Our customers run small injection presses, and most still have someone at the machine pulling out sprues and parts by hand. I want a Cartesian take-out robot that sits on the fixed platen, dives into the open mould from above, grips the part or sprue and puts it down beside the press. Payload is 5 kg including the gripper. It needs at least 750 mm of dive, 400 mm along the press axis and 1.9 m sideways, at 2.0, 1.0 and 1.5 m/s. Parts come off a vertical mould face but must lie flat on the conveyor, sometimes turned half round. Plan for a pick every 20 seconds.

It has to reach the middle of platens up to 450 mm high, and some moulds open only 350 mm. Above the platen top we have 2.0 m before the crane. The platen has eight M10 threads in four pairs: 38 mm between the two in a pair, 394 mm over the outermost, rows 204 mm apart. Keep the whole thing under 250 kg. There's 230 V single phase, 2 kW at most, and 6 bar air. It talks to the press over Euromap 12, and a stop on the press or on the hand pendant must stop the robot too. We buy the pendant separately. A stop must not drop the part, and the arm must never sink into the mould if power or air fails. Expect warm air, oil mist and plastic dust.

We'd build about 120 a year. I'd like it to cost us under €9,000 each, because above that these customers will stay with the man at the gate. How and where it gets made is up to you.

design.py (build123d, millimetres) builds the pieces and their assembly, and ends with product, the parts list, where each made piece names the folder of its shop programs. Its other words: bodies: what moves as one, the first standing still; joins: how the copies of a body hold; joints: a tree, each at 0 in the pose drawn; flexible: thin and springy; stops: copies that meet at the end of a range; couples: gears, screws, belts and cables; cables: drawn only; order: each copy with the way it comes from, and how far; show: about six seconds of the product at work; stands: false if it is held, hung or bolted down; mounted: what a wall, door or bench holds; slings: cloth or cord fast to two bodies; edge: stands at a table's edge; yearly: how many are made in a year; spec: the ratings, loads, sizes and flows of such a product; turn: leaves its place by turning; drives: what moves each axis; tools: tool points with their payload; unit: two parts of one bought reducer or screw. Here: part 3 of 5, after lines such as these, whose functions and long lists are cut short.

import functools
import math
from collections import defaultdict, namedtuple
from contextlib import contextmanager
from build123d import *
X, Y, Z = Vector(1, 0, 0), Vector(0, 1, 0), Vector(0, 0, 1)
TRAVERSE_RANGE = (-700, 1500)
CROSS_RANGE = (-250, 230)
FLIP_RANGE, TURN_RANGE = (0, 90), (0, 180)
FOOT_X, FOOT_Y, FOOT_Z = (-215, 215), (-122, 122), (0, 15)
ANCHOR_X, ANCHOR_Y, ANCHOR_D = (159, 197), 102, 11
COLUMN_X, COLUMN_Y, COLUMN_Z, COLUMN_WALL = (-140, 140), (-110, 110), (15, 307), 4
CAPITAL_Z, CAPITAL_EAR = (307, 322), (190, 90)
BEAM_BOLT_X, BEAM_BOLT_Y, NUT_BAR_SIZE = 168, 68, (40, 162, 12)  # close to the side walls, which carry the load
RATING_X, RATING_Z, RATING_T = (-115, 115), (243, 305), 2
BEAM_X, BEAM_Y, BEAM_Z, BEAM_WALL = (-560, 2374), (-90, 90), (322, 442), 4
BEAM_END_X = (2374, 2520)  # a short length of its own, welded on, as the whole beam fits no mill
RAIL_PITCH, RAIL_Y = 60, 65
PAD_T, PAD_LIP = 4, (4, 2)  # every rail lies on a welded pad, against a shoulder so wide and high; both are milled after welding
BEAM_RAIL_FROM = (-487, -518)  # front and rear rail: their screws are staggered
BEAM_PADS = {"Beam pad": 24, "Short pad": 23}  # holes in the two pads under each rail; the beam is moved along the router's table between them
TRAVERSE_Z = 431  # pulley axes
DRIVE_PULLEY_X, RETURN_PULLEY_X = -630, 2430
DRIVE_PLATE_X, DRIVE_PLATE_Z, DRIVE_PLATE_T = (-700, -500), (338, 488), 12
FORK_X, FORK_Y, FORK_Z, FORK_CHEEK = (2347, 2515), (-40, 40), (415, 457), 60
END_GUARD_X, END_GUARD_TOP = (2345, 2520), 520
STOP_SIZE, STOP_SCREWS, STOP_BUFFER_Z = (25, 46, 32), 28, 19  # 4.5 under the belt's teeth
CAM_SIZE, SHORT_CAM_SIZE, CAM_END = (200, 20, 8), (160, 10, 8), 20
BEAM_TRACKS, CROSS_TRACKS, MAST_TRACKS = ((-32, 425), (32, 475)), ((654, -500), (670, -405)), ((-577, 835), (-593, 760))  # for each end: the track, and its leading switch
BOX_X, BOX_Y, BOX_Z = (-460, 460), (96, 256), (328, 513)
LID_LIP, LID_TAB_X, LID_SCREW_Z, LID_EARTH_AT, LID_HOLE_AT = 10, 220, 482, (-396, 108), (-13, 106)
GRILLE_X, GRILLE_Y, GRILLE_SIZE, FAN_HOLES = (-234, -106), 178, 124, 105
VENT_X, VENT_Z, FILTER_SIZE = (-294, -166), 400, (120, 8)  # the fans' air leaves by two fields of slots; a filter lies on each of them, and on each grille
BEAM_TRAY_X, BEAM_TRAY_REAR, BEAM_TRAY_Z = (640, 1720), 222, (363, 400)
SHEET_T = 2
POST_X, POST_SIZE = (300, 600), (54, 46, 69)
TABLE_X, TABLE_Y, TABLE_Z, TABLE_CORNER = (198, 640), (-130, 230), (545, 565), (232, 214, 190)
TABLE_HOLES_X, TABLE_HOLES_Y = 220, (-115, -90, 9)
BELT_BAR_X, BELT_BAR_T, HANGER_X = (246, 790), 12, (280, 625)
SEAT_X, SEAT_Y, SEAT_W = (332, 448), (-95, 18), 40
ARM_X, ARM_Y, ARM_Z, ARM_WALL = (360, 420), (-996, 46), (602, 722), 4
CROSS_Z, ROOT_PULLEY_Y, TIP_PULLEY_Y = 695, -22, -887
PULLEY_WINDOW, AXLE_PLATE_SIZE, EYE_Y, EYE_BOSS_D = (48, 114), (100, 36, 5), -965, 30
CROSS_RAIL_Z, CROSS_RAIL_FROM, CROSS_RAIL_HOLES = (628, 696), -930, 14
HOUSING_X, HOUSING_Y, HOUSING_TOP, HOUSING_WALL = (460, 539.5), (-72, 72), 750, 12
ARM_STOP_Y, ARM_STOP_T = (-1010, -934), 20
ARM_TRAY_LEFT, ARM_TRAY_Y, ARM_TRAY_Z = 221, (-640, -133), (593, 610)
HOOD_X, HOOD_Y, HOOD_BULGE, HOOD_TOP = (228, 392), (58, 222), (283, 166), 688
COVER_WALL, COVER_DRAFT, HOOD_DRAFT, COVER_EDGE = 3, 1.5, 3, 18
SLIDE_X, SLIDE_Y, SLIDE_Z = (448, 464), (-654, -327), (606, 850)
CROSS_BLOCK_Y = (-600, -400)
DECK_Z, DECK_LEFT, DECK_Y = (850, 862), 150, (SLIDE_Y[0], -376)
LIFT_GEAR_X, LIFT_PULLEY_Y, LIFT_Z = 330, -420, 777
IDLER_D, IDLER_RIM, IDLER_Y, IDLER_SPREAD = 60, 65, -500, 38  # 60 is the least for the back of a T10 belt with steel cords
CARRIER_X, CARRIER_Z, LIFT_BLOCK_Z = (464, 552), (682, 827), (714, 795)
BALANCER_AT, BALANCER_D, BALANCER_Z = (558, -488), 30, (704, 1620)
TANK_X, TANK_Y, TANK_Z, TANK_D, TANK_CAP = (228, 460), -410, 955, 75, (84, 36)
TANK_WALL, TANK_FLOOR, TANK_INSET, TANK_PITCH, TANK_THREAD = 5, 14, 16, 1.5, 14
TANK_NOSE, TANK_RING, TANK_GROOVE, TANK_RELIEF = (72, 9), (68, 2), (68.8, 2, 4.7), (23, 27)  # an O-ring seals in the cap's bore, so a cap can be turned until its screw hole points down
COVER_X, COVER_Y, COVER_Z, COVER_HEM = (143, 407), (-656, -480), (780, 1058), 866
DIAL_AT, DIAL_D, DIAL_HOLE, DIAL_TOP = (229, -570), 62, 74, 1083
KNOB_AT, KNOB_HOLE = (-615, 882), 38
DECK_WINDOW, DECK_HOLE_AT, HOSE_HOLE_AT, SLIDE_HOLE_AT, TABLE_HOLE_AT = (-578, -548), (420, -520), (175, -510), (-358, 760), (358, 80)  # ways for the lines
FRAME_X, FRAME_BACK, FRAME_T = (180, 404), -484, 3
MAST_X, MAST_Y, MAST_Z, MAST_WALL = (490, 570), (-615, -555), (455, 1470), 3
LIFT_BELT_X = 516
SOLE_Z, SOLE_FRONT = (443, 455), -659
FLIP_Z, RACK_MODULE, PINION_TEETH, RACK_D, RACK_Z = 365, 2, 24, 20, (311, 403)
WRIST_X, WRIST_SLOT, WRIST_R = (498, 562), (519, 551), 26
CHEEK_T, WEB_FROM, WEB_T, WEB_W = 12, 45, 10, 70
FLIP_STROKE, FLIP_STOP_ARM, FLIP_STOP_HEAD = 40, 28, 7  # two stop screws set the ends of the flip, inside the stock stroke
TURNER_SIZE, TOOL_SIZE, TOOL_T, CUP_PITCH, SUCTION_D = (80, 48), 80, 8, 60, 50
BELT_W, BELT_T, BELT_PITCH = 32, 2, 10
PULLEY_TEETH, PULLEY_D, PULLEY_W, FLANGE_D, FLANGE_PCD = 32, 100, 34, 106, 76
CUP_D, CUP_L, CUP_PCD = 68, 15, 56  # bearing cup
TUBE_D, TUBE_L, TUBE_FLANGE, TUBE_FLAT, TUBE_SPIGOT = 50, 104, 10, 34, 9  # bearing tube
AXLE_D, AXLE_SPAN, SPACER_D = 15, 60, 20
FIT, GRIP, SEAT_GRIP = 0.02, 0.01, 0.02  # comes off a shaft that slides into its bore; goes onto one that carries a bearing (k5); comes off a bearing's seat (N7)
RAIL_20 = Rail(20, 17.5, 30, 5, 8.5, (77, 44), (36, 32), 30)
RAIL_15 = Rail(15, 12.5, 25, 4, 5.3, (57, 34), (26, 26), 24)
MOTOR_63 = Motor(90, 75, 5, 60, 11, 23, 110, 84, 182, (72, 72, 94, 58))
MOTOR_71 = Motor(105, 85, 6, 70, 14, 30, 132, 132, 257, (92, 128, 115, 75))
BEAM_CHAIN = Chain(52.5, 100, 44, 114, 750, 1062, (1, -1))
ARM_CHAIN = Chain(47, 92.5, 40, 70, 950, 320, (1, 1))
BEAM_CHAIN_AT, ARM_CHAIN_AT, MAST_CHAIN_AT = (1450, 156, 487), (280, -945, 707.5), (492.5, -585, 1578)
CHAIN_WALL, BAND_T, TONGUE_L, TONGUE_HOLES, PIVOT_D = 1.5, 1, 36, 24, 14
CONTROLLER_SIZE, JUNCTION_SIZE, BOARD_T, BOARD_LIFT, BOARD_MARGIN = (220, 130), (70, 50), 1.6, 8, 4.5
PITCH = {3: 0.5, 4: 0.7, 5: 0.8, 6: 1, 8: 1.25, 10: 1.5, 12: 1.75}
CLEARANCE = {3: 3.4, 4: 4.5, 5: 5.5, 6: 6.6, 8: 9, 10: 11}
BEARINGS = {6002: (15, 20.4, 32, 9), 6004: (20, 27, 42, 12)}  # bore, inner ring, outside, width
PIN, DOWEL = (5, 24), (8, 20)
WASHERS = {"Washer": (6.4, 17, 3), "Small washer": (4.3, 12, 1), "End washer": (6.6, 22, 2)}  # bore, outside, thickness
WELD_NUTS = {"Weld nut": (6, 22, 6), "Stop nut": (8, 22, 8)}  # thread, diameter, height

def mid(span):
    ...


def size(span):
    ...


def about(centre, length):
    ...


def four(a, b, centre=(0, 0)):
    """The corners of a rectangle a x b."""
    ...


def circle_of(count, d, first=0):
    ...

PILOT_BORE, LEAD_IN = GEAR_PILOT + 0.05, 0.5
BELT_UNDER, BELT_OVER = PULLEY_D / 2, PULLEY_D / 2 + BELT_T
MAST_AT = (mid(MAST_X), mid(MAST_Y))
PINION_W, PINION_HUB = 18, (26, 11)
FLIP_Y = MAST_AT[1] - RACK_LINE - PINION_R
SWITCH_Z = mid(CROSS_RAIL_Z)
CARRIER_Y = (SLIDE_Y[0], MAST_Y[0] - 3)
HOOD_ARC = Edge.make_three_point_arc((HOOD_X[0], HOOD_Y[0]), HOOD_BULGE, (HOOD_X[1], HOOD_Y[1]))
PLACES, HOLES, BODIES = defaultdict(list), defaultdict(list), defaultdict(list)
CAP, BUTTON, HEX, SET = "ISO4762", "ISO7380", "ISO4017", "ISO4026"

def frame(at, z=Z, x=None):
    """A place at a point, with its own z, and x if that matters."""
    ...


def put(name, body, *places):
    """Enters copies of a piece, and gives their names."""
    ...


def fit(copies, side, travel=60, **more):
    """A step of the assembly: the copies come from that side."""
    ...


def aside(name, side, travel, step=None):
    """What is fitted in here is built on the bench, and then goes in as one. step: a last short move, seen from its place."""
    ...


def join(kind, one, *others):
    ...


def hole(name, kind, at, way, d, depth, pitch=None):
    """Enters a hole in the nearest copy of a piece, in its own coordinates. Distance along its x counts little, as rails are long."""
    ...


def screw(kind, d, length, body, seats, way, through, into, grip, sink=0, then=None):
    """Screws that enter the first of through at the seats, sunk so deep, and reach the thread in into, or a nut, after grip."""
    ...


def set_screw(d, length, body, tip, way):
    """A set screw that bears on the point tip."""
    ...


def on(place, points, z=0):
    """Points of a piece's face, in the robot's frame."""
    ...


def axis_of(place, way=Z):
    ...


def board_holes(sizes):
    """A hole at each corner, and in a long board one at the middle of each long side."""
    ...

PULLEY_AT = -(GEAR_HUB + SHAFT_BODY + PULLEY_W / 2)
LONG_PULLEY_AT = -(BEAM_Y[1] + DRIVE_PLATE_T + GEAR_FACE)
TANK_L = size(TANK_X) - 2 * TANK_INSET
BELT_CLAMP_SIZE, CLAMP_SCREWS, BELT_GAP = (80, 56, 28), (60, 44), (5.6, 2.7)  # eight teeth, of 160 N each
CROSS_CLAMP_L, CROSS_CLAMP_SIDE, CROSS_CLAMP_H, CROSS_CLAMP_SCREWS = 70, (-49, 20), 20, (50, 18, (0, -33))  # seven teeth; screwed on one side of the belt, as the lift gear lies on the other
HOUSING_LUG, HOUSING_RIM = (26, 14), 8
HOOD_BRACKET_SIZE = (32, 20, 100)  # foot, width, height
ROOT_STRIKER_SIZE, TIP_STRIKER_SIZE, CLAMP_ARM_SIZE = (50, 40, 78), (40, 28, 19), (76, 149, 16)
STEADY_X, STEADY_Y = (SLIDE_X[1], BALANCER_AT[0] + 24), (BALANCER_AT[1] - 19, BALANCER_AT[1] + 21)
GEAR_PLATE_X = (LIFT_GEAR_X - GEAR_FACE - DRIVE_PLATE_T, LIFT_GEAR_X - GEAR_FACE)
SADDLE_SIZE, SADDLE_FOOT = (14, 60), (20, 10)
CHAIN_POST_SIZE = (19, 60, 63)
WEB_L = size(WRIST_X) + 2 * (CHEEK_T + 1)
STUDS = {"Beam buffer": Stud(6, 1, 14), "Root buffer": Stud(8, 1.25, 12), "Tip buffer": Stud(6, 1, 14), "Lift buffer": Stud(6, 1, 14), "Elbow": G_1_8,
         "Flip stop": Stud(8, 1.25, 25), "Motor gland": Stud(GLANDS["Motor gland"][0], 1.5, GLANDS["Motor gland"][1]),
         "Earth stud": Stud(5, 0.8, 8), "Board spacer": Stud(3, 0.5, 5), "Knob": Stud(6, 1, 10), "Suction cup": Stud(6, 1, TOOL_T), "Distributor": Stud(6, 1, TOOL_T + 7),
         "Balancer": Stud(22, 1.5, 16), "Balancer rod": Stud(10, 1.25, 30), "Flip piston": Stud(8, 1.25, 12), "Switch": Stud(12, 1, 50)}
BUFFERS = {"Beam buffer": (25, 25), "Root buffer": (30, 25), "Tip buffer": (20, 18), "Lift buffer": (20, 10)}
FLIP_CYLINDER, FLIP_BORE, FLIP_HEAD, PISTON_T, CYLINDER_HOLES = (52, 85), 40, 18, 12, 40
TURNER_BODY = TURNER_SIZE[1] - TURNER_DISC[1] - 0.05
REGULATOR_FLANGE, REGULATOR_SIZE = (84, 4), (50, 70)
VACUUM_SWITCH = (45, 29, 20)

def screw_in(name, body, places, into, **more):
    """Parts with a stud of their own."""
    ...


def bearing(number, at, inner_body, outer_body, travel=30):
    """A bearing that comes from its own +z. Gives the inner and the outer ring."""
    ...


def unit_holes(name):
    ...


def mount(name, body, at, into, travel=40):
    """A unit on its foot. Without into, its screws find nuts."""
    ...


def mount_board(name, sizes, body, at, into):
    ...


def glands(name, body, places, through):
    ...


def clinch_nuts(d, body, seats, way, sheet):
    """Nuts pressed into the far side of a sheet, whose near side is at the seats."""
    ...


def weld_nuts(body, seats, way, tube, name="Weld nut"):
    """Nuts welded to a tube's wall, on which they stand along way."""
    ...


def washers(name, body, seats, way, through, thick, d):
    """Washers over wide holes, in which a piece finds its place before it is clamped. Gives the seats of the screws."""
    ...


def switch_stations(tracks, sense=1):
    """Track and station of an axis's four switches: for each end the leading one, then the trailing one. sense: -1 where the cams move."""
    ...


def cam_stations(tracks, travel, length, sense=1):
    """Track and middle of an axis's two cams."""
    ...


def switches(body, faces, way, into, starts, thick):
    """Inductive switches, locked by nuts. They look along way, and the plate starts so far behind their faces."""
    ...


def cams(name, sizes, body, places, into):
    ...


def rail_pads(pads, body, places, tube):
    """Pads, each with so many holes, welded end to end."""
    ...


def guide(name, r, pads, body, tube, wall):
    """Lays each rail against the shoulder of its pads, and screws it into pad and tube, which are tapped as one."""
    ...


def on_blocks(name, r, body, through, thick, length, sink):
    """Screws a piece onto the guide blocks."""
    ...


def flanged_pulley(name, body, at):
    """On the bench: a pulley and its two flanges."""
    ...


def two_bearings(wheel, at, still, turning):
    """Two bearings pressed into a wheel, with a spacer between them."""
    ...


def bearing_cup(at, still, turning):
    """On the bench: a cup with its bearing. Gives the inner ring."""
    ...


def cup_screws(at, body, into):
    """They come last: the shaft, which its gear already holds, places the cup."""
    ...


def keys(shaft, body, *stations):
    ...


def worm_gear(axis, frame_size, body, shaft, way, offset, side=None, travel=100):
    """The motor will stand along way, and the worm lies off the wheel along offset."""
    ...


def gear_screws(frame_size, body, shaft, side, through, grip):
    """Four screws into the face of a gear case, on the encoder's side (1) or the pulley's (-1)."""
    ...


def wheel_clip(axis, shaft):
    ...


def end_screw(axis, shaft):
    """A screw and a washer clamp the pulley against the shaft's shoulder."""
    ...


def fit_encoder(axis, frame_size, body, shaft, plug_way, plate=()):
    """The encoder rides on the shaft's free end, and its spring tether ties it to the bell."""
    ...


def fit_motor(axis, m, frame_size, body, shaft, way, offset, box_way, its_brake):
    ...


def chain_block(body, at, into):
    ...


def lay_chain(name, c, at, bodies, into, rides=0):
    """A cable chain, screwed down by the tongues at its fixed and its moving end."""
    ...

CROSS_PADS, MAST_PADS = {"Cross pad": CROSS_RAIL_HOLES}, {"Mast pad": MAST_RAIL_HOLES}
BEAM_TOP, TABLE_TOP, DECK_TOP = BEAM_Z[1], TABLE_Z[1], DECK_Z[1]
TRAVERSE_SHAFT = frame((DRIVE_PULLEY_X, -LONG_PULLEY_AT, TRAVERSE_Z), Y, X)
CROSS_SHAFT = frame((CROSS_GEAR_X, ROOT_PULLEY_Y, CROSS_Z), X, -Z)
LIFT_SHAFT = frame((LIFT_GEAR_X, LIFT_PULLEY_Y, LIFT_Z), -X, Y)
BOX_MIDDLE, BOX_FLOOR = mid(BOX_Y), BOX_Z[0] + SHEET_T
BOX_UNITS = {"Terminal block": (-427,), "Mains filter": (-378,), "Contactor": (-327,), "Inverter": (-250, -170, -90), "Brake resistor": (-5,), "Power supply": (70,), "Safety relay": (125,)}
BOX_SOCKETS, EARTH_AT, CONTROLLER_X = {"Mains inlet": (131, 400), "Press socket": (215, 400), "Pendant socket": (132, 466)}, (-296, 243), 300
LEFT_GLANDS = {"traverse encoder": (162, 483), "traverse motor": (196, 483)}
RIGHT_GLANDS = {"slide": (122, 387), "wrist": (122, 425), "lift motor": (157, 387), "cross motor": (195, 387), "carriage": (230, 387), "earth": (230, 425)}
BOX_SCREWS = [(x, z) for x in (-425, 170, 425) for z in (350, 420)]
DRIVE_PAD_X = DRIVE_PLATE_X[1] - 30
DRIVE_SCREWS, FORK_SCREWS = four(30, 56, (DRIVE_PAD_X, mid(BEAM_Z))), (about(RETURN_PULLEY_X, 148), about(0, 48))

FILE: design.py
STOP_X = [end + travel + way * (BUFFERS["Beam buffer"][1] + STOP_SIZE[0] / 2) for end, travel, way in zip(BELT_BAR_X, TRAVERSE_RANGE, (-1, 1))]
ARM_STOP_SCREWS = [ARM_STOP_Y[1] - y for y in (15, 43)]


def plan_pedestal():
    fit(put("Foot", "frame", (0, 0, 0)), None)
    for x, y in (corner for x in ANCHOR_X for corner in four(2 * x, 2 * ANCHOR_Y)):  # for M10 screws into the press's platen
        hole("Foot", "drill", (x, y, FOOT_Z[1]), -Z, ANCHOR_D, size(FOOT_Z))
    halves = put("Column half", "frame", *(Rot(0, 0, a) * Pos(0, COLUMN_Y[0], COLUMN_Z[0]) for a in (0, 180)))
    for half in halves:
        fit([half], Z, 30)
    join("weld", "Foot-1", *halves)
    join("weld", *halves)
    join("weld", fit(put("Capital", "frame", (0, 0, CAPITAL_Z[0])), Z, 30)[0], *halves)
    plate = frame((mid(RATING_X), COLUMN_Y[0], mid(RATING_Z)), -Y)
    corners = four(size(RATING_X) - 16, size(RATING_Z) - 16)
    fit(put("Rating plate", "frame", plate), -Y, 20)
    screw(BUTTON, 4, 8, "frame", on(plate, corners, RATING_T), Y, ["Rating plate"], "Column half", RATING_T)
    air = frame((corners[1][0], COLUMN_Y[1], mid(RATING_Z)), Y, -X)  # the rear half has the same holes
    fit(put("Air filter", "frame", air), Y, 20)
    screw(BUTTON, 4, 8, "frame", on(air, [(0, v) for _, v in corners[1:3]], 3), -Y, ["Air filter"], "Column half", 3)


def plan_beam():
    ceiling = BEAM_TOP - BEAM_WALL
    with aside("beam", Z, 50):  # nuts and pads are welded in through the open ends
        fit(put("Beam", "frame", (0, 0, mid(BEAM_Z))), None)
        for x in (BEAM_BOLT_X, -BEAM_BOLT_X):
            hole("Beam", "drill", (x, 0, BEAM_Z[0]), Z, 12, BEAM_WALL)  # for the nut bar's plug weld
            join("weld", "Beam-1", *fit(put("Nut bar", "frame", (x, 0, BEAM_Z[0] + BEAM_WALL)), -X, BEAM_BOLT_X - BEAM_X[0] + 20))
        weld_nuts("frame", [(x, y, ceiling) for x in STOP_X for y in about(0, STOP_SCREWS)], -Z, "Beam", "Stop nut")
        weld_nuts("frame", [(FORK_SCREWS[0][0], y, ceiling) for y in FORK_SCREWS[1]], -Z, "Beam")
        weld_nuts("frame", [(x, BEAM_Y[1], z) for x, z in BOX_SCREWS], Y, "Beam")
        for y, way in zip(BEAM_Y, (Y, -Y)):
            join("weld", "Beam-1", *fit(put("Drive pad", "frame", frame(Vector(DRIVE_PAD_X, y, mid(BEAM_Z)) + way * BEAM_WALL, way)), -X, 70))
        fit(put("Beam end", "frame", (BEAM_END_X[0], 0, mid(BEAM_Z))), X, 30)
        weld_nuts("frame", [(FORK_SCREWS[0][1], y, ceiling) for y in FORK_SCREWS[1]], -Z, "Beam end")
        fit(put("Beam cap", "frame", frame((BEAM_END_X[1], 0, mid(BEAM_Z)), X)), X, 30)
        join("weld", "Beam end-1", "Beam-1", "Beam cap-1")
        rail_pads(BEAM_PADS, "frame", [Pos(start, y, BEAM_TOP + PAD_T) for start, y in zip(BEAM_RAIL_FROM, (-RAIL_Y, RAIL_Y))], "Beam")
    screw(CAP, 10, 30, "frame", [(x, y, CAPITAL_Z[0]) for x, y in four(2 * BEAM_BOLT_X, 2 * BEAM_BOLT_Y)], Z, ["Capital", "Beam"], "Nut bar", size(CAPITAL_Z) + BEAM_WALL)
    guide("Beam", RAIL_20, BEAM_PADS, "frame", "Beam", BEAM_WALL)
    blocks = put("Beam block", "carriage", *((x, y, BEAM_TOP + PAD_T) for x in POST_X[::-1] for y in (-RAIL_Y, RAIL_Y)))
    for pair in (blocks[:2], blocks[2:]):
        fit(pair, -X, POST_X[1] - BEAM_X[0] + 50)
    cams("Cam", CAM_SIZE, "frame", [Pos(x, y, BEAM_TOP) for y, x in cam_stations(BEAM_TRACKS, TRAVERSE_RANGE, CAM_SIZE[0])], "Beam")
    for x, way in zip(STOP_X, (X, -X)):
        stop = frame((x, 0, BEAM_TOP), Z, way)
        fit(put("Stop block", "frame", stop), Z, 50)
        screw(CAP, 8, 35, "frame", on(stop, [(0, v) for v in about(0, STOP_SCREWS)], STOP_SIZE[2]), -Z, ["Stop block", "Beam"], None, STOP_SIZE[2] + BEAM_WALL, 8.5)
    fit(put("Beam tray", "frame", (BEAM_TRAY_X[0], BEAM_Y[1], BEAM_TRAY_Z[0])), Y, 30)
    tongue = BEAM_CHAIN_AT[0] - BEAM_CHAIN.fixed - TONGUE_L / 2
    clinch_nuts(5, "frame", [(tongue, y, BEAM_TRAY_Z[0] + SHEET_T) for y in about(BEAM_CHAIN_AT[1], TONGUE_HOLES)], -Z, "Beam tray")
    screw(BUTTON, 4, 8, "frame", [(BEAM_TRAY_X[0] + 40 + 125 * k, BEAM_Y[1] + SHEET_T, BEAM_TRAY_Z[1] - 10) for k in range(9)], -Y, ["Beam tray"], "Beam", SHEET_T)


def plan_box():
    seats = [Vector(x, BOX_Y[0] + SHEET_T, z) for x, z in BOX_SCREWS]
    units, controller = [(name, Pos(x, BOX_MIDDLE, BOX_FLOOR)) for name, stations in BOX_UNITS.items() for x in stations], Pos(CONTROLLER_X, BOX_MIDDLE, BOX_FLOOR)
    with aside("box", Y, 30):
        fit(put("Box", "frame", (0, BOX_MIDDLE, BOX_Z[0])), None)
        join("weld", "Box-1", *fit(put("Box back", "frame", (0, BOX_Y[1], BOX_Z[0])), Y, 20))
        for y, way, wall in zip(BOX_Y, (Y, -Y), ("Box", "Box back")):
            clinch_nuts(5, "frame", [(x, y, LID_SCREW_Z) for x in (-LID_TAB_X, LID_TAB_X)], way, wall)
        vents = [frame((x, BOX_Y[1], VENT_Z), Y) for x in VENT_X]
        corners = [s for at in vents for s in on(at, four(FAN_HOLES, FAN_HOLES))]
        clinch_nuts(4, "frame", corners, -Y, "Box back")
        fit(put("Box filter", "frame", *vents), Y, 20)
        screw(BUTTON, 4, 16, "frame", [s + Y * FILTER_SIZE[1] for s in corners], -Y, [], None, FILTER_SIZE[1])
        clinch_nuts(5, "frame", [(*EARTH_AT, BOX_FLOOR)], -Z, "Box")
        clinch_nuts(4, "frame", [seat for name, at in units for seat in on(at, unit_holes(name))], -Z, "Box")
        clinch_nuts(3, "frame", on(controller, board_holes(CONTROLLER_SIZE)), -Z, "Box")
        fit(put("Earth stud", "frame", (*EARTH_AT, BOX_FLOOR)), Z, 12)
        for x, way, lines in zip(BOX_X, (-X, X), (LEFT_GLANDS, RIGHT_GLANDS)):
            for line, at in lines.items():
                glands("Motor gland" if "motor" in line else "Gland", "frame", [frame((x, *at), way)], "Box")
        for name, (y, z) in BOX_SOCKETS.items():
            socket = frame((BOX_X[0], y, z), -X, -Y)
            clinch_nuts(4, "frame", on(socket, unit_holes(name)), X, "Box")
            mount(name, "frame", socket, None)
            hole("Box", "drill", (BOX_X[0], y, z), X, 20, SHEET_T)
    screw(CAP, 6, 10, "frame", seats, -Y, ["Box", "Beam"], None, SHEET_T + WELD_NUTS["Weld nut"][2] + BEAM_WALL)
    for s in seats:  # for the key
        hole("Box back", "drill", (s.X, BOX_Y[1], s.Z), -Y, 11, SHEET_T)
    for name, at in units:
        mount(name, "frame", at, None, size(BOX_Z))
    mount_board("Controller board", CONTROLLER_SIZE, "frame", controller, None)
    with aside("lid", Z, 60):
        fit(put("Lid", "frame", (0, BOX_MIDDLE, BOX_Z[1])), None)
        top = BOX_Z[1] + SHEET_T
        hole("Lid", "drill", (*LID_HOLE_AT, top), -Z, CLEARANCE[5], SHEET_T)
        clinch_nuts(5, "frame", [(*LID_EARTH_AT, top)], -Z, "Lid")
        screw(BUTTON, 5, 10, "frame", [(*LID_EARTH_AT, top)], -Z, [], None, SHEET_T)  # for the lid's earth lead
        fit(put("Fan", "frame", *((x, GRILLE_Y, BOX_Z[1]) for x in GRILLE_X)), -Z, 50)
        fit(put("Grille", "frame", *((x, GRILLE_Y, top) for x in GRILLE_X)), Z, 20)
        fit(put("Box filter", "frame", *((x, GRILLE_Y, top + SHEET_T) for x in GRILLE_X)), Z, 20)  # the grille still guards the fan when the mat is out
        seats = [(u, v, top + SHEET_T + FILTER_SIZE[1]) for x in GRILLE_X for u, v in four(FAN_HOLES, FAN_HOLES, (x, GRILLE_Y))]
        screw(BUTTON, 4, 20, "frame", seats, -Z, ["Grille", "Lid"], "Fan", 2 * SHEET_T + FILTER_SIZE[1])
    for y, way in zip(BOX_Y, (Y, -Y)):
        screw(BUTTON, 5, 8, "frame", [Vector(x, y, LID_SCREW_Z) - way * (SHEET_T + 0.2) for x in (-LID_TAB_X, LID_TAB_X)], way, ["Lid"], None, SHEET_T + 0.2)

def plan_traverse_drive():
    shaft, outside = TRAVERSE_SHAFT, BEAM_Y[1] + DRIVE_PLATE_T
    with aside("traverse gear", Y, 30):
        fit(put("Drive plate", "frame", (DRIVE_PULLEY_X, BEAM_Y[1], TRAVERSE_Z)), None)
        hole("Drive plate", "bore", (DRIVE_PULLEY_X, outside, TRAVERSE_Z), -Y, PILOT_BORE, DRIVE_PLATE_T)
        worm_gear("traverse", 71, "frame", shaft, Z, -X, Y, 30)
        gear_screws(71, "frame", shaft, -1, ["Drive plate"], DRIVE_PLATE_T)
    screw(CAP, 8, 25, "frame", [(x, outside, z) for x, z in DRIVE_SCREWS], -Y, ["Drive plate", "Beam"], "Drive pad", DRIVE_PLATE_T + BEAM_WALL)
    with aside("traverse shaft", -Y, 350):
        fit(put("Traverse shaft", "traverse pulley", shaft), None)
        keys(shaft, "traverse pulley", LONG_PULLEY_AT)
        with aside("traverse pulley", Y, 260):
            flanged_pulley("Drive pulley", "traverse pulley", shaft * Pos(0, 0, LONG_PULLEY_AT))
        fit(put("Shaft sleeve", "traverse pulley", shaft * Pos(0, 0, LONG_PULLEY_AT + PULLEY_W / 2)), Y, 220)
        keys(shaft, "traverse pulley", 0)
    wheel_clip("traverse", shaft)
    fit_encoder("traverse", 71, "frame", shaft, Z)
    fit(put("Bearing plate", "frame", (DRIVE_PULLEY_X, BEAM_Y[0], TRAVERSE_Z)), -Y, 40)
    screw(CAP, 8, 25, "frame", [(x, -outside, z) for x, z in DRIVE_SCREWS], Y, ["Bearing plate", "Beam"], "Drive pad", DRIVE_PLATE_T + BEAM_WALL)
    hole("Bearing plate", "drill", (DRIVE_PULLEY_X, -outside, TRAVERSE_Z), Y, 34, DRIVE_PLATE_T)
    cup = frame((DRIVE_PULLEY_X, -outside, TRAVERSE_Z), -Y, -Z)
    with aside("traverse bearing", -Y, 30):
        join("press", "Traverse shaft-1", bearing_cup(cup, "frame", "traverse pulley"))
    cup_screws(cup, "frame", "Bearing plate")
    for mouth in on(cup, circle_of(4, CUP_PCD, 45)):  # tapped right through
        hole("Bearing plate", "tap", mouth, Y, 4, DRIVE_PLATE_T + 2 * PITCH[4])

    wheel = frame((RETURN_PULLEY_X, 0, TRAVERSE_Z), Y, X)
    with aside("fork", Z, 90):
        fit(put("Fork", "frame", (RETURN_PULLEY_X, 0, BEAM_TOP)), None)
        with aside("traverse return", Z, 90):
            two_bearings(flanged_pulley("Return pulley", "traverse return", wheel)[0], wheel, "frame", "traverse return")
            for side in (wheel, wheel * Rot(180, 0, 0)):
                fit(put("Outer spacer", "frame", side * Pos(0, 0, PULLEY_W / 2)), axis_of(side), 20)
        hole("Fork", "ream", (RETURN_PULLEY_X, FORK_Y[0], TRAVERSE_Z), Y, AXLE_D, size(FORK_Y))
        fit(put("Fork axle", "frame", wheel * Pos(0, 0, FORK_Y[0])), -Y, 80)
        top = (RETURN_PULLEY_X, (FORK_Y[0] - AXLE_SPAN / 2) / 2, FORK_Z[1])
        hole("Fork", "tap", top, -Z, 5, FORK_Z[1] - TRAVERSE_Z - 5)
        set_screw(5, 16, "frame", Vector(*top[:2], TRAVERSE_Z + (AXLE_D - FIT) / 2), -Z)
    bar, face = TRAVERSE_Z + BELT_OVER, BEAM_TOP + CAM_SIZE[2] + 2
    clamps = [Pos(end + way * BELT_CLAMP_SIZE[0] / 2, 0, TRAVERSE_Z + BELT_UNDER - BELT_CLAMP_SIZE[2]) for end, way in zip(BELT_BAR_X, (1, -1))]
    fit(put("Belt clamp", "carriage", *clamps), Z, 40)
    fit(put("Traverse belt", "frame", frame(((DRIVE_PULLEY_X + RETURN_PULLEY_X) / 2, 0, TRAVERSE_Z), Y, X)), None, in_place="threaded")
    with aside("belt bar", Z, 90):
        fit(put("Belt bar", "carriage", (mid(BELT_BAR_X), 0, bar)), None)
        switches("carriage", [(x, y, face) for y, x in switch_stations(BEAM_TRACKS)], -Z, "Belt bar", bar - face, BELT_BAR_T)
    grip = BELT_BAR_T + BELT_T
    screw(CAP, 6, 25, "carriage", [s for at in clamps for s in on(at, four(*CLAMP_SCREWS), BELT_CLAMP_SIZE[2] + grip)], -Z, ["Belt bar"], "Belt clamp", grip)
    jack = Vector(FORK_X[0], 0, BEAM_TOP + 6)  # a screw through the stop block pushes the fork out and tightens the belt; then four screws in wide holes clamp it
    hole("Stop block", "tap", (STOP_X[1] - STOP_SIZE[0] / 2, 0, jack.Z), X, 6, STOP_SIZE[0] + 2)
    set_screw(6, 30, "frame", jack, X)
    for x, tube in zip(FORK_SCREWS[0], ("Beam", "Beam end")):
        seats = washers("Washer", "frame", [(x, y, FORK_Z[1]) for y in FORK_SCREWS[1]], Z, "Fork", FORK_Z[1] - BEAM_TOP, CLEARANCE[10])
        screw(CAP, 6, 30, "frame", seats, -Z, [tube], None, seats[0].Z - BEAM_TOP + BEAM_WALL)
    for stop in PLACES["Stop block"]:
        screw_in("Beam buffer", "frame", [frame(on(stop, [(STOP_SIZE[0] / 2, 0)], STOP_BUFFER_Z)[0], axis_of(stop, X))], "Stop block")
    fit(put("End guard", "frame", (END_GUARD_X[0], 0, END_GUARD_TOP)), Z, 90)
    for y, way in zip(FORK_Y, (Y, -Y)):
        screw(BUTTON, 4, 8, "frame", [Vector(RETURN_PULLEY_X + x, y, BEAM_TOP + 8) - way * SHEET_T for x in (-50, 50)], way, ["End guard"], "Fork", SHEET_T)
    fit(put("Drive guard", "frame", (DRIVE_PLATE_X[0], 0, DRIVE_PLATE_Z[1])), -X, 200)
    for plate, y in (("Bearing plate", DRIVE_PLATE_T / 2 - outside), ("Drive plate", outside - DRIVE_PLATE_T / 2)):
        screw(BUTTON, 5, 10, "frame", [(DRIVE_PLATE_X[1] - 35, y, DRIVE_PLATE_Z[1] + SHEET_T)], -Z, ["Drive guard"], plate, SHEET_T)
        screw(BUTTON, 5, 10, "frame", [(DRIVE_PLATE_X[0] - SHEET_T, y, DRIVE_PLATE_Z[0] + 25)], X, ["Drive guard"], plate, SHEET_T)
    fit_motor("traverse", MOTOR_71, 71, "frame", shaft, Z, -X, Y, "Traverse brake")


def plan_carriage():
    fit(put("Post", "carriage", *(at * Pos(0, 0, RAIL_20.height) for at in PLACES["Beam block"])), Z, 40)
    on_blocks("Beam block", RAIL_20, "carriage", "Post", POST_SIZE[2], 30, POST_SIZE[2] - 24)
    bar = TRAVERSE_Z + BELT_OVER
    fit(put("Hanger", "carriage", *((x, 0, bar + BELT_BAR_T) for x in HANGER_X)), Z, 60)
    fit(put("Table", "carriage", (mid(POST_X), 0, TABLE_Z[0])), Z, 40)
    hole("Table", "drill", (TABLE_HOLES_X, -RAIL_Y, TABLE_TOP), -Z, 20, size(TABLE_Z))  # for the crane's hook
    for y in TABLE_HOLES_Y:  # for the transport lock and accessories
        hole("Table", "tap", (TABLE_HOLES_X, y, TABLE_TOP), -Z, 8, size(TABLE_Z) + 2 * PITCH[8])
    screw(CAP, 10, 30, "carriage", [(x, y, TABLE_TOP) for x in POST_X for y in (-RAIL_Y, RAIL_Y)], -Z, ["Table"], "Post", size(TABLE_Z), 10.5)
    screw(CAP, 8, 70, "carriage", [(x, 0, TABLE_TOP) for x in HANGER_X], -Z, ["Table"], "Belt bar", TABLE_TOP - bar - BELT_BAR_T, 8.5)


def plan_cross_arm():
    middle, shaft, left = mid(ARM_X), CROSS_SHAFT, ARM_X[0]
    with aside("cross arm", Z, 60):
        fit(put("Cross arm", "carriage", (middle, 0, mid(ARM_Z))), None)
        weld_nuts("carriage", [(ARM_X[1] - ARM_WALL, y, CROSS_Z) for y in ARM_STOP_SCREWS], -X, "Cross arm")
        join("weld", "Cross arm-1", *fit(put("Arm seat", "carriage", *((middle, y, TABLE_TOP) for y in SEAT_Y)), -Z, 30))
        for y, way in zip(ARM_Y, (-Y, Y)):
            join("weld", "Cross arm-1", *fit(put("Arm cap", "carriage", frame((middle, y, mid(ARM_Z)), way)), way, 30))
        join("weld", "Cross arm-1", *fit(put("Eye boss", "carriage", (middle, EYE_Y, ARM_Z[1])), Z, 20))
        rail_pads(CROSS_PADS, "carriage", [frame((ARM_X[1] + PAD_T, CROSS_RAIL_FROM, z), X) for z in CROSS_RAIL_Z], "Cross arm")
        for seat, y in enumerate(SEAT_Y):  # dowels square the arm to the beam
            for piece, way in (("Arm seat", Z), ("Table", -Z)):
                hole(piece, "ream", (middle, y, TABLE_TOP), way, DOWEL[0], DOWEL[1] / 2 + 1)
            join("press", f"Arm seat-{seat + 1}", *fit(put("Dowel", "carriage", (middle, y, TABLE_TOP - DOWEL[1] / 2)), -Z, 20))
    screw(CAP, 10, 45, "carriage", [(x, y, ARM_Z[0]) for x in (SEAT_X[0] + 14, SEAT_X[1] - 14) for y in SEAT_Y], -Z, ["Arm seat"], "Table", ARM_Z[0] - TABLE_TOP, 10.5)
    hole("Cross arm", "drill", (left, -742, 640), X, 10, ARM_WALL)
    for piece, z in (("Eye boss", ARM_Z[1] + ARM_WALL), ("Cross arm", ARM_Z[1])):
        hole(piece, "tap", (middle, EYE_Y, z), -Z, 10, ARM_WALL + 2 * PITCH[10])

    wheel = frame((middle, TIP_PULLEY_Y, CROSS_Z), X, Z)
    hole("Cross arm", "ream", (left, TIP_PULLEY_Y, CROSS_Z), X, SPACER_D, size(ARM_X))
    fit(put("Outer spacer", "carriage", wheel * Pos(0, 0, PULLEY_W / 2)), None, path=[[-AXLE_SPAN / 2, 0, 0], [0, 0, 60]])  # from inside, against the rail's pad
    with aside("cross return", Z, 90, X * -(SHEET_T + 0.3)):
        two_bearings(flanged_pulley("Return pulley", "cross return", wheel)[0], wheel, "carriage", "cross return")
    fit(put("Outer spacer", "carriage", wheel * Rot(180, 0, 0) * Pos(0, 0, PULLEY_W / 2)), -X, 20)
    plate, thick = frame((left, TIP_PULLEY_Y, CROSS_Z), -X), AXLE_PLATE_SIZE[2]
    with aside("arm axle", -X, 70):
        fit(put("Arm axle", "carriage", wheel * Pos(0, 0, left - middle)), None)
        fit(put("Axle plate", "carriage", plate), -X, 20)
        screw(CAP, 6, 16, "carriage", on(plate, [(0, 0)], thick), X, ["Axle plate"], "Arm axle", thick)
    screw(CAP, 4, 10, "carriage", on(plate, [(-35, 0), (35, 0)], thick), X, ["Axle plate"], "Cross arm", thick)

    with aside("cross pulley", Z, 90):
        flanged_pulley("Drive pulley", "cross pulley", shaft * Pos(0, 0, PULLEY_AT))
    hole("Cross arm", "drill", (ARM_X[1], ROOT_PULLEY_Y, CROSS_Z), -X, 30, ARM_WALL)
    hole("Cross arm", "drill", (left, ROOT_PULLEY_Y, CROSS_Z), X, 24, ARM_WALL)  # for the end screw, its washer and its key
    with aside("cross gear", X, 220):  # gear, shaft and outer bearing are one unit, which does not touch the arm
        fit(put("Gear housing", "carriage", (HOUSING_X[1], ROOT_PULLEY_Y, CROSS_Z)), None)
        hole("Gear housing", "bore", (HOUSING_X[1], ROOT_PULLEY_Y, CROSS_Z), -X, PILOT_BORE, HOUSING_WALL)
        hole("Gear housing", "tap", (HOUSING_EYE_X, ROOT_PULLEY_Y, HOUSING_TOP), -Z, 8, HOUSING_RIM + 2 * PITCH[8])  # for a lifting eye
        worm_gear("cross", 63, "carriage", shaft, Z, Y, X, 30)
        tube = frame((HOUSING_X[1] - HOUSING_WALL, ROOT_PULLEY_Y, CROSS_Z), -X, -Y)
        fit(put("Bearing tube", "carriage", tube), -X, 90)
        gear_screws(63, "carriage", shaft, -1, ["Bearing tube", "Gear housing"], TUBE_FLANGE + HOUSING_WALL)
        with aside("cross shaft", -X, 250):
            fit(put("Drive shaft", "cross pulley", shaft), None)
            keys(shaft, "cross pulley", 0)
        wheel_clip("cross", shaft)
        inner, outer = bearing(6004, tube * Pos(0, 0, TUBE_L - BEARINGS[6004][3]), "cross pulley", "carriage", 70)
        join("press", "Drive shaft-1", inner)
        join("press", "Bearing tube-1", outer)
        keys(shaft, "cross pulley", PULLEY_AT)
        screw_in("Root buffer", "carriage", [frame((ROOT_BUFFER_AT[0], HOUSING_Y[0], ROOT_BUFFER_AT[1]), -Y)], "Gear housing")
    lugs = [(x, y, TABLE_TOP + HOUSING_LUG[1]) for x in (HOUSING_X[0] + 12, HOUSING_X[1] - 24.5) for y in (HOUSING_Y[0] - HOUSING_LUG[0] + 8, HOUSING_Y[1] + HOUSING_LUG[0] - 8)]
    for x, y, _ in lugs:
        hole("Gear housing", "drill", (x, y, TABLE_TOP), Z, CLEARANCE[8], HOUSING_LUG[1])
    screw(CAP, 8, 30, "carriage", lugs, -Z, ["Gear housing"], "Table", HOUSING_LUG[1])
    end_screw("cross", shaft)
    fit_encoder("cross", 63, "carriage", shaft, Z)
    fit_motor("cross", MOTOR_63, 63, "carriage", shaft, Z, Y, Y, "Cross brake")
    fit(put("Cross belt", "carriage", frame((middle, (ROOT_PULLEY_Y + TIP_PULLEY_Y) / 2, CROSS_Z), X, Y)), None, in_place="threaded")

    guide("Cross", RAIL_15, CROSS_PADS, "carriage", "Cross arm", ARM_WALL)
    blocks = put("Cross block", "slide", *(frame((ARM_X[1] + PAD_T, y, z), X) for y in CROSS_BLOCK_Y[::-1] for z in CROSS_RAIL_Z))
    for pair in (blocks[:2], blocks[2:]):
        fit(pair, -Y, CROSS_BLOCK_Y[1] - ARM_Y[0] + 50)
    cams("Short cam", SHORT_CAM_SIZE, "carriage", [frame((ARM_X[1], y, z), X) for z, y in cam_stations(CROSS_TRACKS, CROSS_RANGE, SHORT_CAM_SIZE[0])], "Cross arm")
    with aside("arm stop", X, 60):
        fit(put("Arm stop", "carriage", (ARM_X[1], ARM_STOP_Y[1], SWITCH_Z)), None)
        screw_in("Tip buffer", "carriage", [frame((ARM_X[1] + 12, ARM_STOP_Y[1], SWITCH_Z), Y)], "Arm stop")
    screw(CAP, 6, 25, "carriage", [(ARM_X[1] + ARM_STOP_T, y, CROSS_Z) for y in ARM_STOP_SCREWS], -X, ["Arm stop", "Cross arm"], None, ARM_STOP_T + ARM_WALL, 6.5)
    fit(put("Arm tray", "carriage", (left, ARM_TRAY_Y[1], ARM_TRAY_Z[0])), -X, 30)
    screw(BUTTON, 4, 8, "carriage", [(left - SHEET_T, mid(ARM_TRAY_Y) + 110 * k, ARM_TRAY_Z[0] + 27) for k in range(-2, 3)], X, ["Arm tray"], "Cross arm", SHEET_T)
    mount("Connector", "carriage", frame(CONNECTOR_AT, -X, Z), "Cross arm")


ROOT_BUFFER_AT, CONNECTOR_AT, HOUSING_EYE_X = (522, 680), (ARM_X[0], -170, 662), 492
HOOD_BRACKET_ANGLES, HOOD_BOARD_AT = (108, 124), (310, 96)
HOOD_GLAND_X, HOOD_GLAND_Z, TABLE_EARTH_AT = (262, 296, 330), (615, 657), (345, 188)


def plan_hood():
    chain_block("carriage", Pos(ARM_CHAIN_AT[0], ARM_CHAIN_AT[1] + ARM_CHAIN.fixed + TONGUE_L / 2, TABLE_TOP), "Table")
    fit(put("Gland plate", "carriage", (HOOD_X[0], HOOD_Y[0], TABLE_TOP)), Z, 30)
    screw(BUTTON, 5, 10, "carriage", [(x, HOOD_Y[0] - 10, TABLE_TOP + SHEET_T) for x in (HOOD_X[0] + 26, ARM_X[0] - 38)], -Z, ["Gland plate"], "Table", SHEET_T)
    mouths = [(x, HOOD_Y[0], z) for z, count in zip(HOOD_GLAND_Z, (2, 3)) for x in HOOD_GLAND_X[:count]]
    glands("Motor gland", "carriage", [frame(mouths.pop(3), -Y)], "Gland plate")  # grips the cross motor's cable, which hangs free
    for at in mouths:
        hole("Gland plate", "drill", at, Y, 25, SHEET_T)
    fit(put("Grommet", "carriage", *(frame(at, Y) for at in mouths)), -Y, 10)
    mount_board("Junction board", JUNCTION_SIZE, "carriage", Pos(*HOOD_BOARD_AT, TABLE_TOP), "Table")
    screw_in("Earth stud", "carriage", [Pos(*TABLE_EARTH_AT, TABLE_TOP)], "Table")
    hole("Table", "drill", (*TABLE_HOLE_AT, TABLE_TOP), -Z, 20, size(TABLE_Z))
    lay_chain("Beam chain", BEAM_CHAIN, frame(BEAM_CHAIN_AT, Y, -X), ("frame", "carriage"), (None, "Table"))
    foot, width, height = HOOD_BRACKET_SIZE
    reach = math.sqrt((HOOD_ARC.radius - COVER_WALL) ** 2 - (width / 2) ** 2)  # both edges of a bracket touch the wall
    brackets = [Pos(HOOD_ARC.arc_center + Z * TABLE_TOP) * Rot(0, 0, a) * Pos(reach, 0) for a in HOOD_BRACKET_ANGLES]
    fit(put("Hood bracket", "carriage", *brackets), Z, 40)
    screw(BUTTON, 6, 12, "carriage", [on(at, [(9 - foot, 0)], FRAME_T)[0] for at in brackets], -Z, ["Hood bracket"], "Table", FRAME_T)
    fit(put("Hood", "carriage", (HOOD_X[1], HOOD_Y[0], TABLE_TOP)), Z, 130)
    grip = (HOOD_ARC.radius - reach) * math.cos(math.radians(HOOD_DRAFT))
    for leg in (at * Rot(0, 90 - HOOD_DRAFT, 0) for at in brackets):
        screw(BUTTON, 4, 8, "carriage", on(leg, [(10 - height, 0)], grip), -axis_of(leg), ["Hood"], "Hood bracket", grip)


LIFT_BUFFER_AT = (501, -631)


def plan_slide():
    left, right = SLIDE_X
    thick, tip = size(SLIDE_X), ARM_STOP_Y[1] + BUFFERS["Tip buffer"][1] - CROSS_RANGE[0]
    with aside("slide", X, 60):
        fit(put("Slide plate", "slide", (left, LIFT_PULLEY_Y, LIFT_Z)), None)
        fit(put("Tip striker", "slide", frame((left, tip + TIP_STRIKER_SIZE[0] / 2, SWITCH_Z), -X)), -X, 20)
        screw(CAP, 5, 20, "slide", [(right, tip + 28, z) for z in about(SWITCH_Z, 14)], -X, ["Slide plate"], "Tip striker", thick, 5.5)
        fit(put("Carrier", "slide", (right, CARRIER_Y[0], mid(CARRIER_Z))), X, 20)
        screw(CAP, 8, 25, "slide", [(left, mid(CARRIER_Y), CARRIER_Z[1] - 32 - 40 * k) for k in range(3)], X, ["Slide plate"], "Carrier", thick, 8.5)
        for z, way in zip(CARRIER_Z, (-Z, Z)):
            screw_in("Lift buffer", "slide", [frame((*LIFT_BUFFER_AT, z), way)], "Carrier")
        striker = frame((right, SLIDE_Y[1] - ROOT_STRIKER_SIZE[0] / 2, ROOT_BUFFER_AT[1]), X)
        fit(put("Root striker", "slide", striker), X, 20)
        screw(CAP, 6, 25, "slide", on(striker, four(32, 22), -thick), X, ["Slide plate"], "Root striker", thick, 6.5)
        fit(put("Cylinder bracket", "slide", (*BALANCER_AT, BALANCER_Z[0])), X, 20)
        screw(CAP, 6, 25, "slide", [(left, STEADY_Y[0] + y, BALANCER_Z[0] - 8) for y in (12, 38)], X, ["Slide plate"], "Cylinder bracket", thick, 6.5)
        for z in about(LIFT_Z, 2 * IDLER_SPREAD)[::-1]:
            hole("Slide plate", "sink", (right, IDLER_Y, z), -X, AXLE_D, 6.5)
            fit(put("Idler stud", "slide", frame((right, IDLER_Y, z), X)), X, 20)
            screw(CAP, 8, 25, "slide", [(left, IDLER_Y, z)], X, ["Slide plate"], "Idler stud", thick - 6)
        face = MAST_X[0] - SHORT_CAM_SIZE[2] - 2
        switches("slide", [(face, y, z) for y, z in switch_stations(MAST_TRACKS, -1)], X, "Slide plate", face - right, thick)
        face = ARM_X[1] + SHORT_CAM_SIZE[2] + 2
        switches("slide", [(face, y, z) for z, y in switch_stations(CROSS_TRACKS)], -X, "Slide plate", left - face, thick)
    hole("Slide plate", "drill", (right, *SLIDE_HOLE_AT), -X, 16, thick)
    on_blocks("Cross block", RAIL_15, "slide", "Slide plate", thick, 16, 4.5)
    arm = CLAMP_ARM_SIZE[2]
    drawn, fixed = (frame((mid(ARM_X), y, CROSS_Z + BELT_UNDER - CROSS_CLAMP_H), Z, Y) for y in CROSS_CLAMP_Y)
    fit(put("Cross clamp", "slide", drawn, fixed), None, path=[[0, 0, -2.5], [-90, 0, 0]])
    fit(put("Clamp arm", "slide", (left - CLAMP_ARM_SIZE[0] / 2, mid(CROSS_CLAMP_Y), CROSS_Z + BELT_OVER)), -X, 100)
    screw(CAP, 6, 25, "slide", [(right, y, CROSS_Z + BELT_OVER + arm / 2) for y in CLAMP_ARM_SCREWS], -X, ["Slide plate"], "Clamp arm", thick, 6.5)
    seats = lambda clamp: on(clamp, four(*CROSS_CLAMP_SCREWS), CROSS_CLAMP_H + BELT_T + arm)
    screw(CAP, 6, 25, "slide", seats(fixed), -Z, ["Clamp arm"], "Cross clamp", arm, 6.5)
    # A bolt draws the second clamp to the first and tightens the belt; then four screws in wide holes clamp it.
    screw(CAP, 6, 150, "slide", on(drawn, [(-CROSS_CLAMP_L / 2, 0)], DRAW_BOLT_Z), Y, ["Cross clamp"], None, CROSS_CLAMP_L, 9.5)
    fit(put("Lock nut", "slide", frame(on(fixed, [(CROSS_CLAMP_L / 2, 0)], DRAW_BOLT_Z)[0], Y)), Y, 20)
    screw(CAP, 6, 30, "slide", washers("Washer", "slide", seats(drawn), Z, "Clamp arm", arm, CLEARANCE[10]), -Z, [], None, 0)
    for name, stud in zip(("upper idler", "lower idler"), PLACES["Idler stud"]):
        wheel, cap = stud * Pos(0, 0, LIFT_BELT_X - right), WASHERS["Washer"][2]
        with aside(name, X, 50):
            two_bearings(fit(put("Idler", name, wheel), None)[0], wheel, "slide", name)
        fit(put("Washer", "slide", wheel * Pos(0, 0, PULLEY_W / 2)), X, 20)
        screw(CAP, 6, 16, "slide", on(wheel, [(0, 0)], PULLEY_W / 2 + cap), -X, [], "Idler stud", cap)


CROSS_CLAMP_Y, CLAMP_ARM_SCREWS, DRAW_BOLT_Z = (-532, -453), (-529, -460), 8  # in step with the teeth of the taut belt; they clear both pulleys when a buffer is crushed flat
LIFT_CUP = frame((SLIDE_X[1], LIFT_PULLEY_Y, LIFT_Z), X, Y)


def plan_lift_drive():
    shaft = LIFT_SHAFT
    with aside("lift shaft", X, 300):
        stub = fit(put("Drive shaft", "lift pulley", shaft), None)[0]
        with aside("lift bearing", X, 90):
            join("press", stub, bearing_cup(LIFT_CUP, "slide", "lift pulley"))
        keys(shaft, "lift pulley", 0, PULLEY_AT)
    worm_gear("lift", 71, "slide", shaft, Y, Z, -X, 140)
    wheel_clip("lift", shaft)
    fit(put("Gear plate", "slide", (GEAR_PLATE_X[0], LIFT_PULLEY_Y, LIFT_Z)), -X, 60)
    hole("Gear plate", "bore", (GEAR_PLATE_X[1], LIFT_PULLEY_Y, LIFT_Z), -X, PILOT_BORE, DRIVE_PLATE_T)
    fit_encoder("lift", 71, "slide", shaft, Y, ["Gear plate"])
    fit_motor("lift", MOTOR_71, 71, "slide", shaft, Y, Z, Z, "Brake")


VACUUM_SWITCH_X, COVER_SCREW_AT = 417, (395, -560)
VALVES_AT, EJECTOR_X, FRAME_BOARD_AT = (356, -595), 180, (335, (975, 915))


def plan_deck():
    with aside("deck", Z, 40):
        fit(put("Deck", "slide", (SLIDE_X[0], LIFT_PULLEY_Y, DECK_Z[0])), None)
        chain_block("slide", frame((ARM_CHAIN_AT[0], ARM_CHAIN_AT[1] + ARM_CHAIN.moving + TONGUE_L / 2, DECK_Z[0]), -Z), "Deck")
    screw(CAP, 6, 20, "slide", [(mid(SLIDE_X), y, DECK_TOP) for y in (-640, -480, -400)], -Z, ["Deck"], "Slide plate", size(DECK_Z), 6.5)
    screw(CAP, 6, 20, "slide", [(mid(GEAR_PLATE_X), LIFT_PULLEY_Y + 22 * (k - 1.5), DECK_TOP) for k in range(4)], -Z, ["Deck"], "Gear plate", size(DECK_Z), 6.5)
    cup_screws(LIFT_CUP, "slide", "Slide plate")
    with aside("lift pulley", X, 60):
        flanged_pulley("Drive pulley", "lift pulley", LIFT_SHAFT * Pos(0, 0, PULLEY_AT))
    end_screw("lift", LIFT_SHAFT)
    hole("Deck", "drill", (*HOSE_HOLE_AT, DECK_TOP), -Z, 12, size(DECK_Z))
    post = Pos(SLIDE_X[1] - CHAIN_POST_SIZE[0] / 2, MAST_AT[1], DECK_TOP)
    fit(put("Chain post", "slide", post), Z, 30)
    screw(CAP, 6, 70, "slide", on(post, [(0, -23), (0, 23)], CHAIN_POST_SIZE[2]), -Z, ["Chain post"], "Deck", CHAIN_POST_SIZE[2], 3.5)
    lay_chain("Arm chain", ARM_CHAIN, frame(ARM_CHAIN_AT, X, Y), ("carriage", "slide"), ("Chain block", "Chain block"), 1)

    with aside("tank", Z, 40):
        tube = frame((TANK_X[0] + TANK_INSET, TANK_Y, TANK_Z), X)
        fit(put("Tank tube", "slide", tube), None)
        fit(put("Tank ring", "slide", *(tube * Pos(0, 0, z) for z in (mid(TANK_GROOVE[1:]), TANK_L - mid(TANK_GROOVE[1:])))), None, in_place="opened")
        for x, way, mouth in zip(TANK_X, (X, -X), (-Z, -Y)):
            cap = frame((x, TANK_Y, TANK_Z), way, -Z)
            fit(put("Tank cap", "slide", cap), -way, 30)
            hole("Tank cap", "drill", cap.position, way, 8.8, TANK_FLOOR)
            screw_in("Elbow", "slide", [frame(cap.position, -way, mouth)], "Tank cap")
            saddle = frame(Vector(x, TANK_Y, DECK_TOP) + way * (SADDLE_SIZE[0] / 2), Z, way)
            fit(put("Saddle", "slide", saddle), -Z, 30)
            hole("Saddle", "drill", saddle.position, Z, CLEARANCE[6], TANK_Z - DECK_TOP - 30)
            screw(CAP, 6, 55, "slide", [saddle.position], Z, ["Saddle"], "Tank cap", TANK_Z - TANK_CAP[0] / 2 - DECK_TOP, 6.5)
    feet = [(-(SADDLE_SIZE[0] + SADDLE_FOOT[0]) / 2 - 1, y) for y in (-22, 22)]
    screw(CAP, 6, 20, "slide", [s for at in PLACES["Saddle"] for s in on(at, feet, SADDLE_FOOT[1])], -Z, ["Saddle"], "Deck", SADDLE_FOOT[1])

    mount("Valve island", "slide", Pos(*VALVES_AT, DECK_TOP), "Deck")
    mount("Ejector", "slide", Pos(EJECTOR_X, KNOB_AT[0] + 3, DECK_TOP), "Deck")
    sensor = frame((VACUUM_SWITCH_X, DECK_Y[0], DECK_Z[0]), -Y)
    fit(put("Vacuum switch", "slide", sensor), -Y, 20)
    screw(CAP, 4, 25, "slide", on(sensor, [(-15, 6), (15, 6)], VACUUM_SWITCH[2]), Y, ["Vacuum switch"], "Deck", VACUUM_SWITCH[2], 3)
    under = COVER_Z[1] - COVER_WALL - FRAME_T
    with aside("valve frame", Z, 120):
        fit(put("Valve frame", "slide", (DIAL_AT[0], FRAME_BACK, DECK_TOP)), None)
        fit(put("Regulator", "slide", (*DIAL_AT, under)) + put("Gauge", "slide", (*DIAL_AT, DIAL_TOP - 2)), -Z, 40)
        join("press", "Regulator-1", "Gauge-1")  # as bought
        screw(CAP, 4, 8, "slide", [(u, v, under - REGULATOR_FLANGE[1]) for u, v in four(68, 68, DIAL_AT)], Z, ["Regulator"], "Valve frame", REGULATOR_FLANGE[1])
        for z in FRAME_BOARD_AT[1]:  # the slide's board, and the wrist's
            mount_board("Junction board", JUNCTION_SIZE, "slide", frame((FRAME_BOARD_AT[0], FRAME_BACK - FRAME_T, z), -Y), "Valve frame")
    screw(BUTTON, 6, 12, "slide", [(x, FRAME_BACK + 18, DECK_TOP + FRAME_T) for x in (FRAME_X[0] + 40, 320, FRAME_X[1] - 14)], -Z, ["Valve frame"], "Deck", FRAME_T)

def plan_wrist():
    x, (left, right) = MAST_AT[0], WRIST_X
    fit(put("Wrist body", "mast", (x, FLIP_Y, FLIP_Z)), None)
    hole("Wrist body", "ream", (*MAST_AT, SOLE_Z[0]), -Z, RACK_D, SOLE_Z[0] - FLIP_Z + WRIST_R)
    hole("Wrist body", "drill", (left, FLIP_Y, FLIP_Z), X, 24, size(WRIST_X))
    with aside("flip cylinder", Z, 140):
        cylinder = Pos(*MAST_AT, SOLE_Z[0])
        fit(put("Flip cylinder", "mast", cylinder) + put("Flip piston", "rack", (*MAST_AT, RACK_Z[1])), None)
        fit(put("Rack", "rack", frame((*MAST_AT, FLIP_Z), Z, -Y)), -Z, 20)
        hole("Rack", "tap", (*MAST_AT, RACK_Z[1]), -Z, 8, STUDS["Flip piston"].length + 2.5)
    screw(CAP, 5, 90, "mast", on(cylinder, four(CYLINDER_HOLES, CYLINDER_HOLES), FLIP_CYLINDER[1]), -Z, ["Flip cylinder"], "Wrist body", FLIP_CYLINDER[1], 5.5)
    fit(put("Pinion", "wrist", frame((x, FLIP_Y, FLIP_Z), X, Y)), -Y, 60)
    fit(put("Flip axle", "wrist", frame((left - CHEEK_T - 1, FLIP_Y, FLIP_Z), X)), -X, 100)
    for face, way, spacer in zip(WRIST_X, (-X, X), ("Pinion spacer", "Hub spacer")):
        seat = Vector(face, FLIP_Y, FLIP_Z) - way * BEARINGS[6002][3]
        fit(put(spacer, "wrist", frame(seat, -way)), way, 40)
        hole("Wrist body", "bore", (face, FLIP_Y, FLIP_Z), -way, BEARINGS[6002][2] - SEAT_GRIP, BEARINGS[6002][3])
        join("press", "Wrist body-1", bearing(6002, frame(seat, way), "wrist", "mast")[1])

    def pin(through, x, reach, way):
        """A pin through a hub and the axle, which slides and turns in it until then. The hole goes right through, so that the pin can be driven out."""
        centre = Vector(x, FLIP_Y, FLIP_Z)
        for piece, r in ((through, reach), ("Flip axle", AXLE_D / 2)):
            hole(piece, "ream", centre - way * r, way, PIN[0], 2 * r)
        copy = fit(put("Spring pin", "wrist", frame(centre - way * (PIN[1] / 2), way)), -way, 45)[0]
        join("press", copy, "Flip axle-1", f"{through}-{len(PLACES[through])}")

    pin("Pinion", x + (PINION_W + PINION_HUB[1]) / 2, PINION_HUB[0] / 2, Y)
    for face, way in zip(WRIST_X, (-X, X)):
        fit(put("Shim", "wrist", frame((face, FLIP_Y, FLIP_Z), way)), way, 20)
        cheek = frame(Vector(face, FLIP_Y, FLIP_Z) + way * (1 + CHEEK_T / 2), X, -Y)
        fit(put("Flip cheek", "wrist", cheek), way, 20)
        hole("Flip cheek", "ream", cheek.position + X * CHEEK_T / 2, -X, AXLE_D, CHEEK_T)
        pin("Flip cheek", cheek.position.X, 22, Z)
    for end, way, side in zip(FLIP_RANGE, (-Y, -Z), (Z, Y)):  # the web meets a stop screw at each end, and a nut locks its setting
        face = frame(Vector((left + WRIST_SLOT[0]) / 2, FLIP_Y, FLIP_Z) + way * WRIST_R + side * FLIP_STOP_ARM, way)
        hole("Wrist body", "tap", face.position, -way, 8, 18)
        with aside(f"flip stop {end}", way, 20):
            fit(put("Flip stop", "mast", face * Pos(0, 0, WEB_FROM - WRIST_R - FLIP_STOP_HEAD)), None)
            fit(put("Flip stop nut", "mast", face), -way, 20)
    web = frame((x, FLIP_Y - WEB_FROM, FLIP_Z), -Y)
    table = web * Pos(0, 0, WEB_T)
    fit(put("Flip web", "wrist", web), -Y, 30)
    screw(CAP, 5, 16, "wrist", on(web, four(WEB_L - CHEEK_T, 40), WEB_T), Y, ["Flip web"], "Flip cheek", WEB_T, 5.5)
    fit(put("Turner", "wrist", table) + put("Turner flange", "tool", table), -Y, 20)
    screw(CAP, 5, 40, "wrist", on(table, four(60, 56), TURNER_BODY), Y, ["Turner"], "Flip web", TURNER_BODY, 5.5)
    plate = table * Pos(0, 0, TURNER_SIZE[1])
    fit(put("Tool plate", "tool", plate), -Y, 20)
    screw(CAP, 5, 14, "tool", on(plate, circle_of(4, 32), TOOL_T), Y, ["Tool plate"], "Turner flange", TOOL_T)
    screw_in("Suction cup", "tool", [plate * Pos(u, v, TOOL_T) for u, v in four(CUP_PITCH, CUP_PITCH)], "Tool plate")
    hole("Tool plate", "drill", plate.position, -Y, CLEARANCE[6], TOOL_T)
    hole("Turner flange", "tap", plate.position, Y, 6, 9)  # the vacuum's port
    screw_in("Distributor", "tool", [plate * Pos(0, 0, TOOL_T)], None)
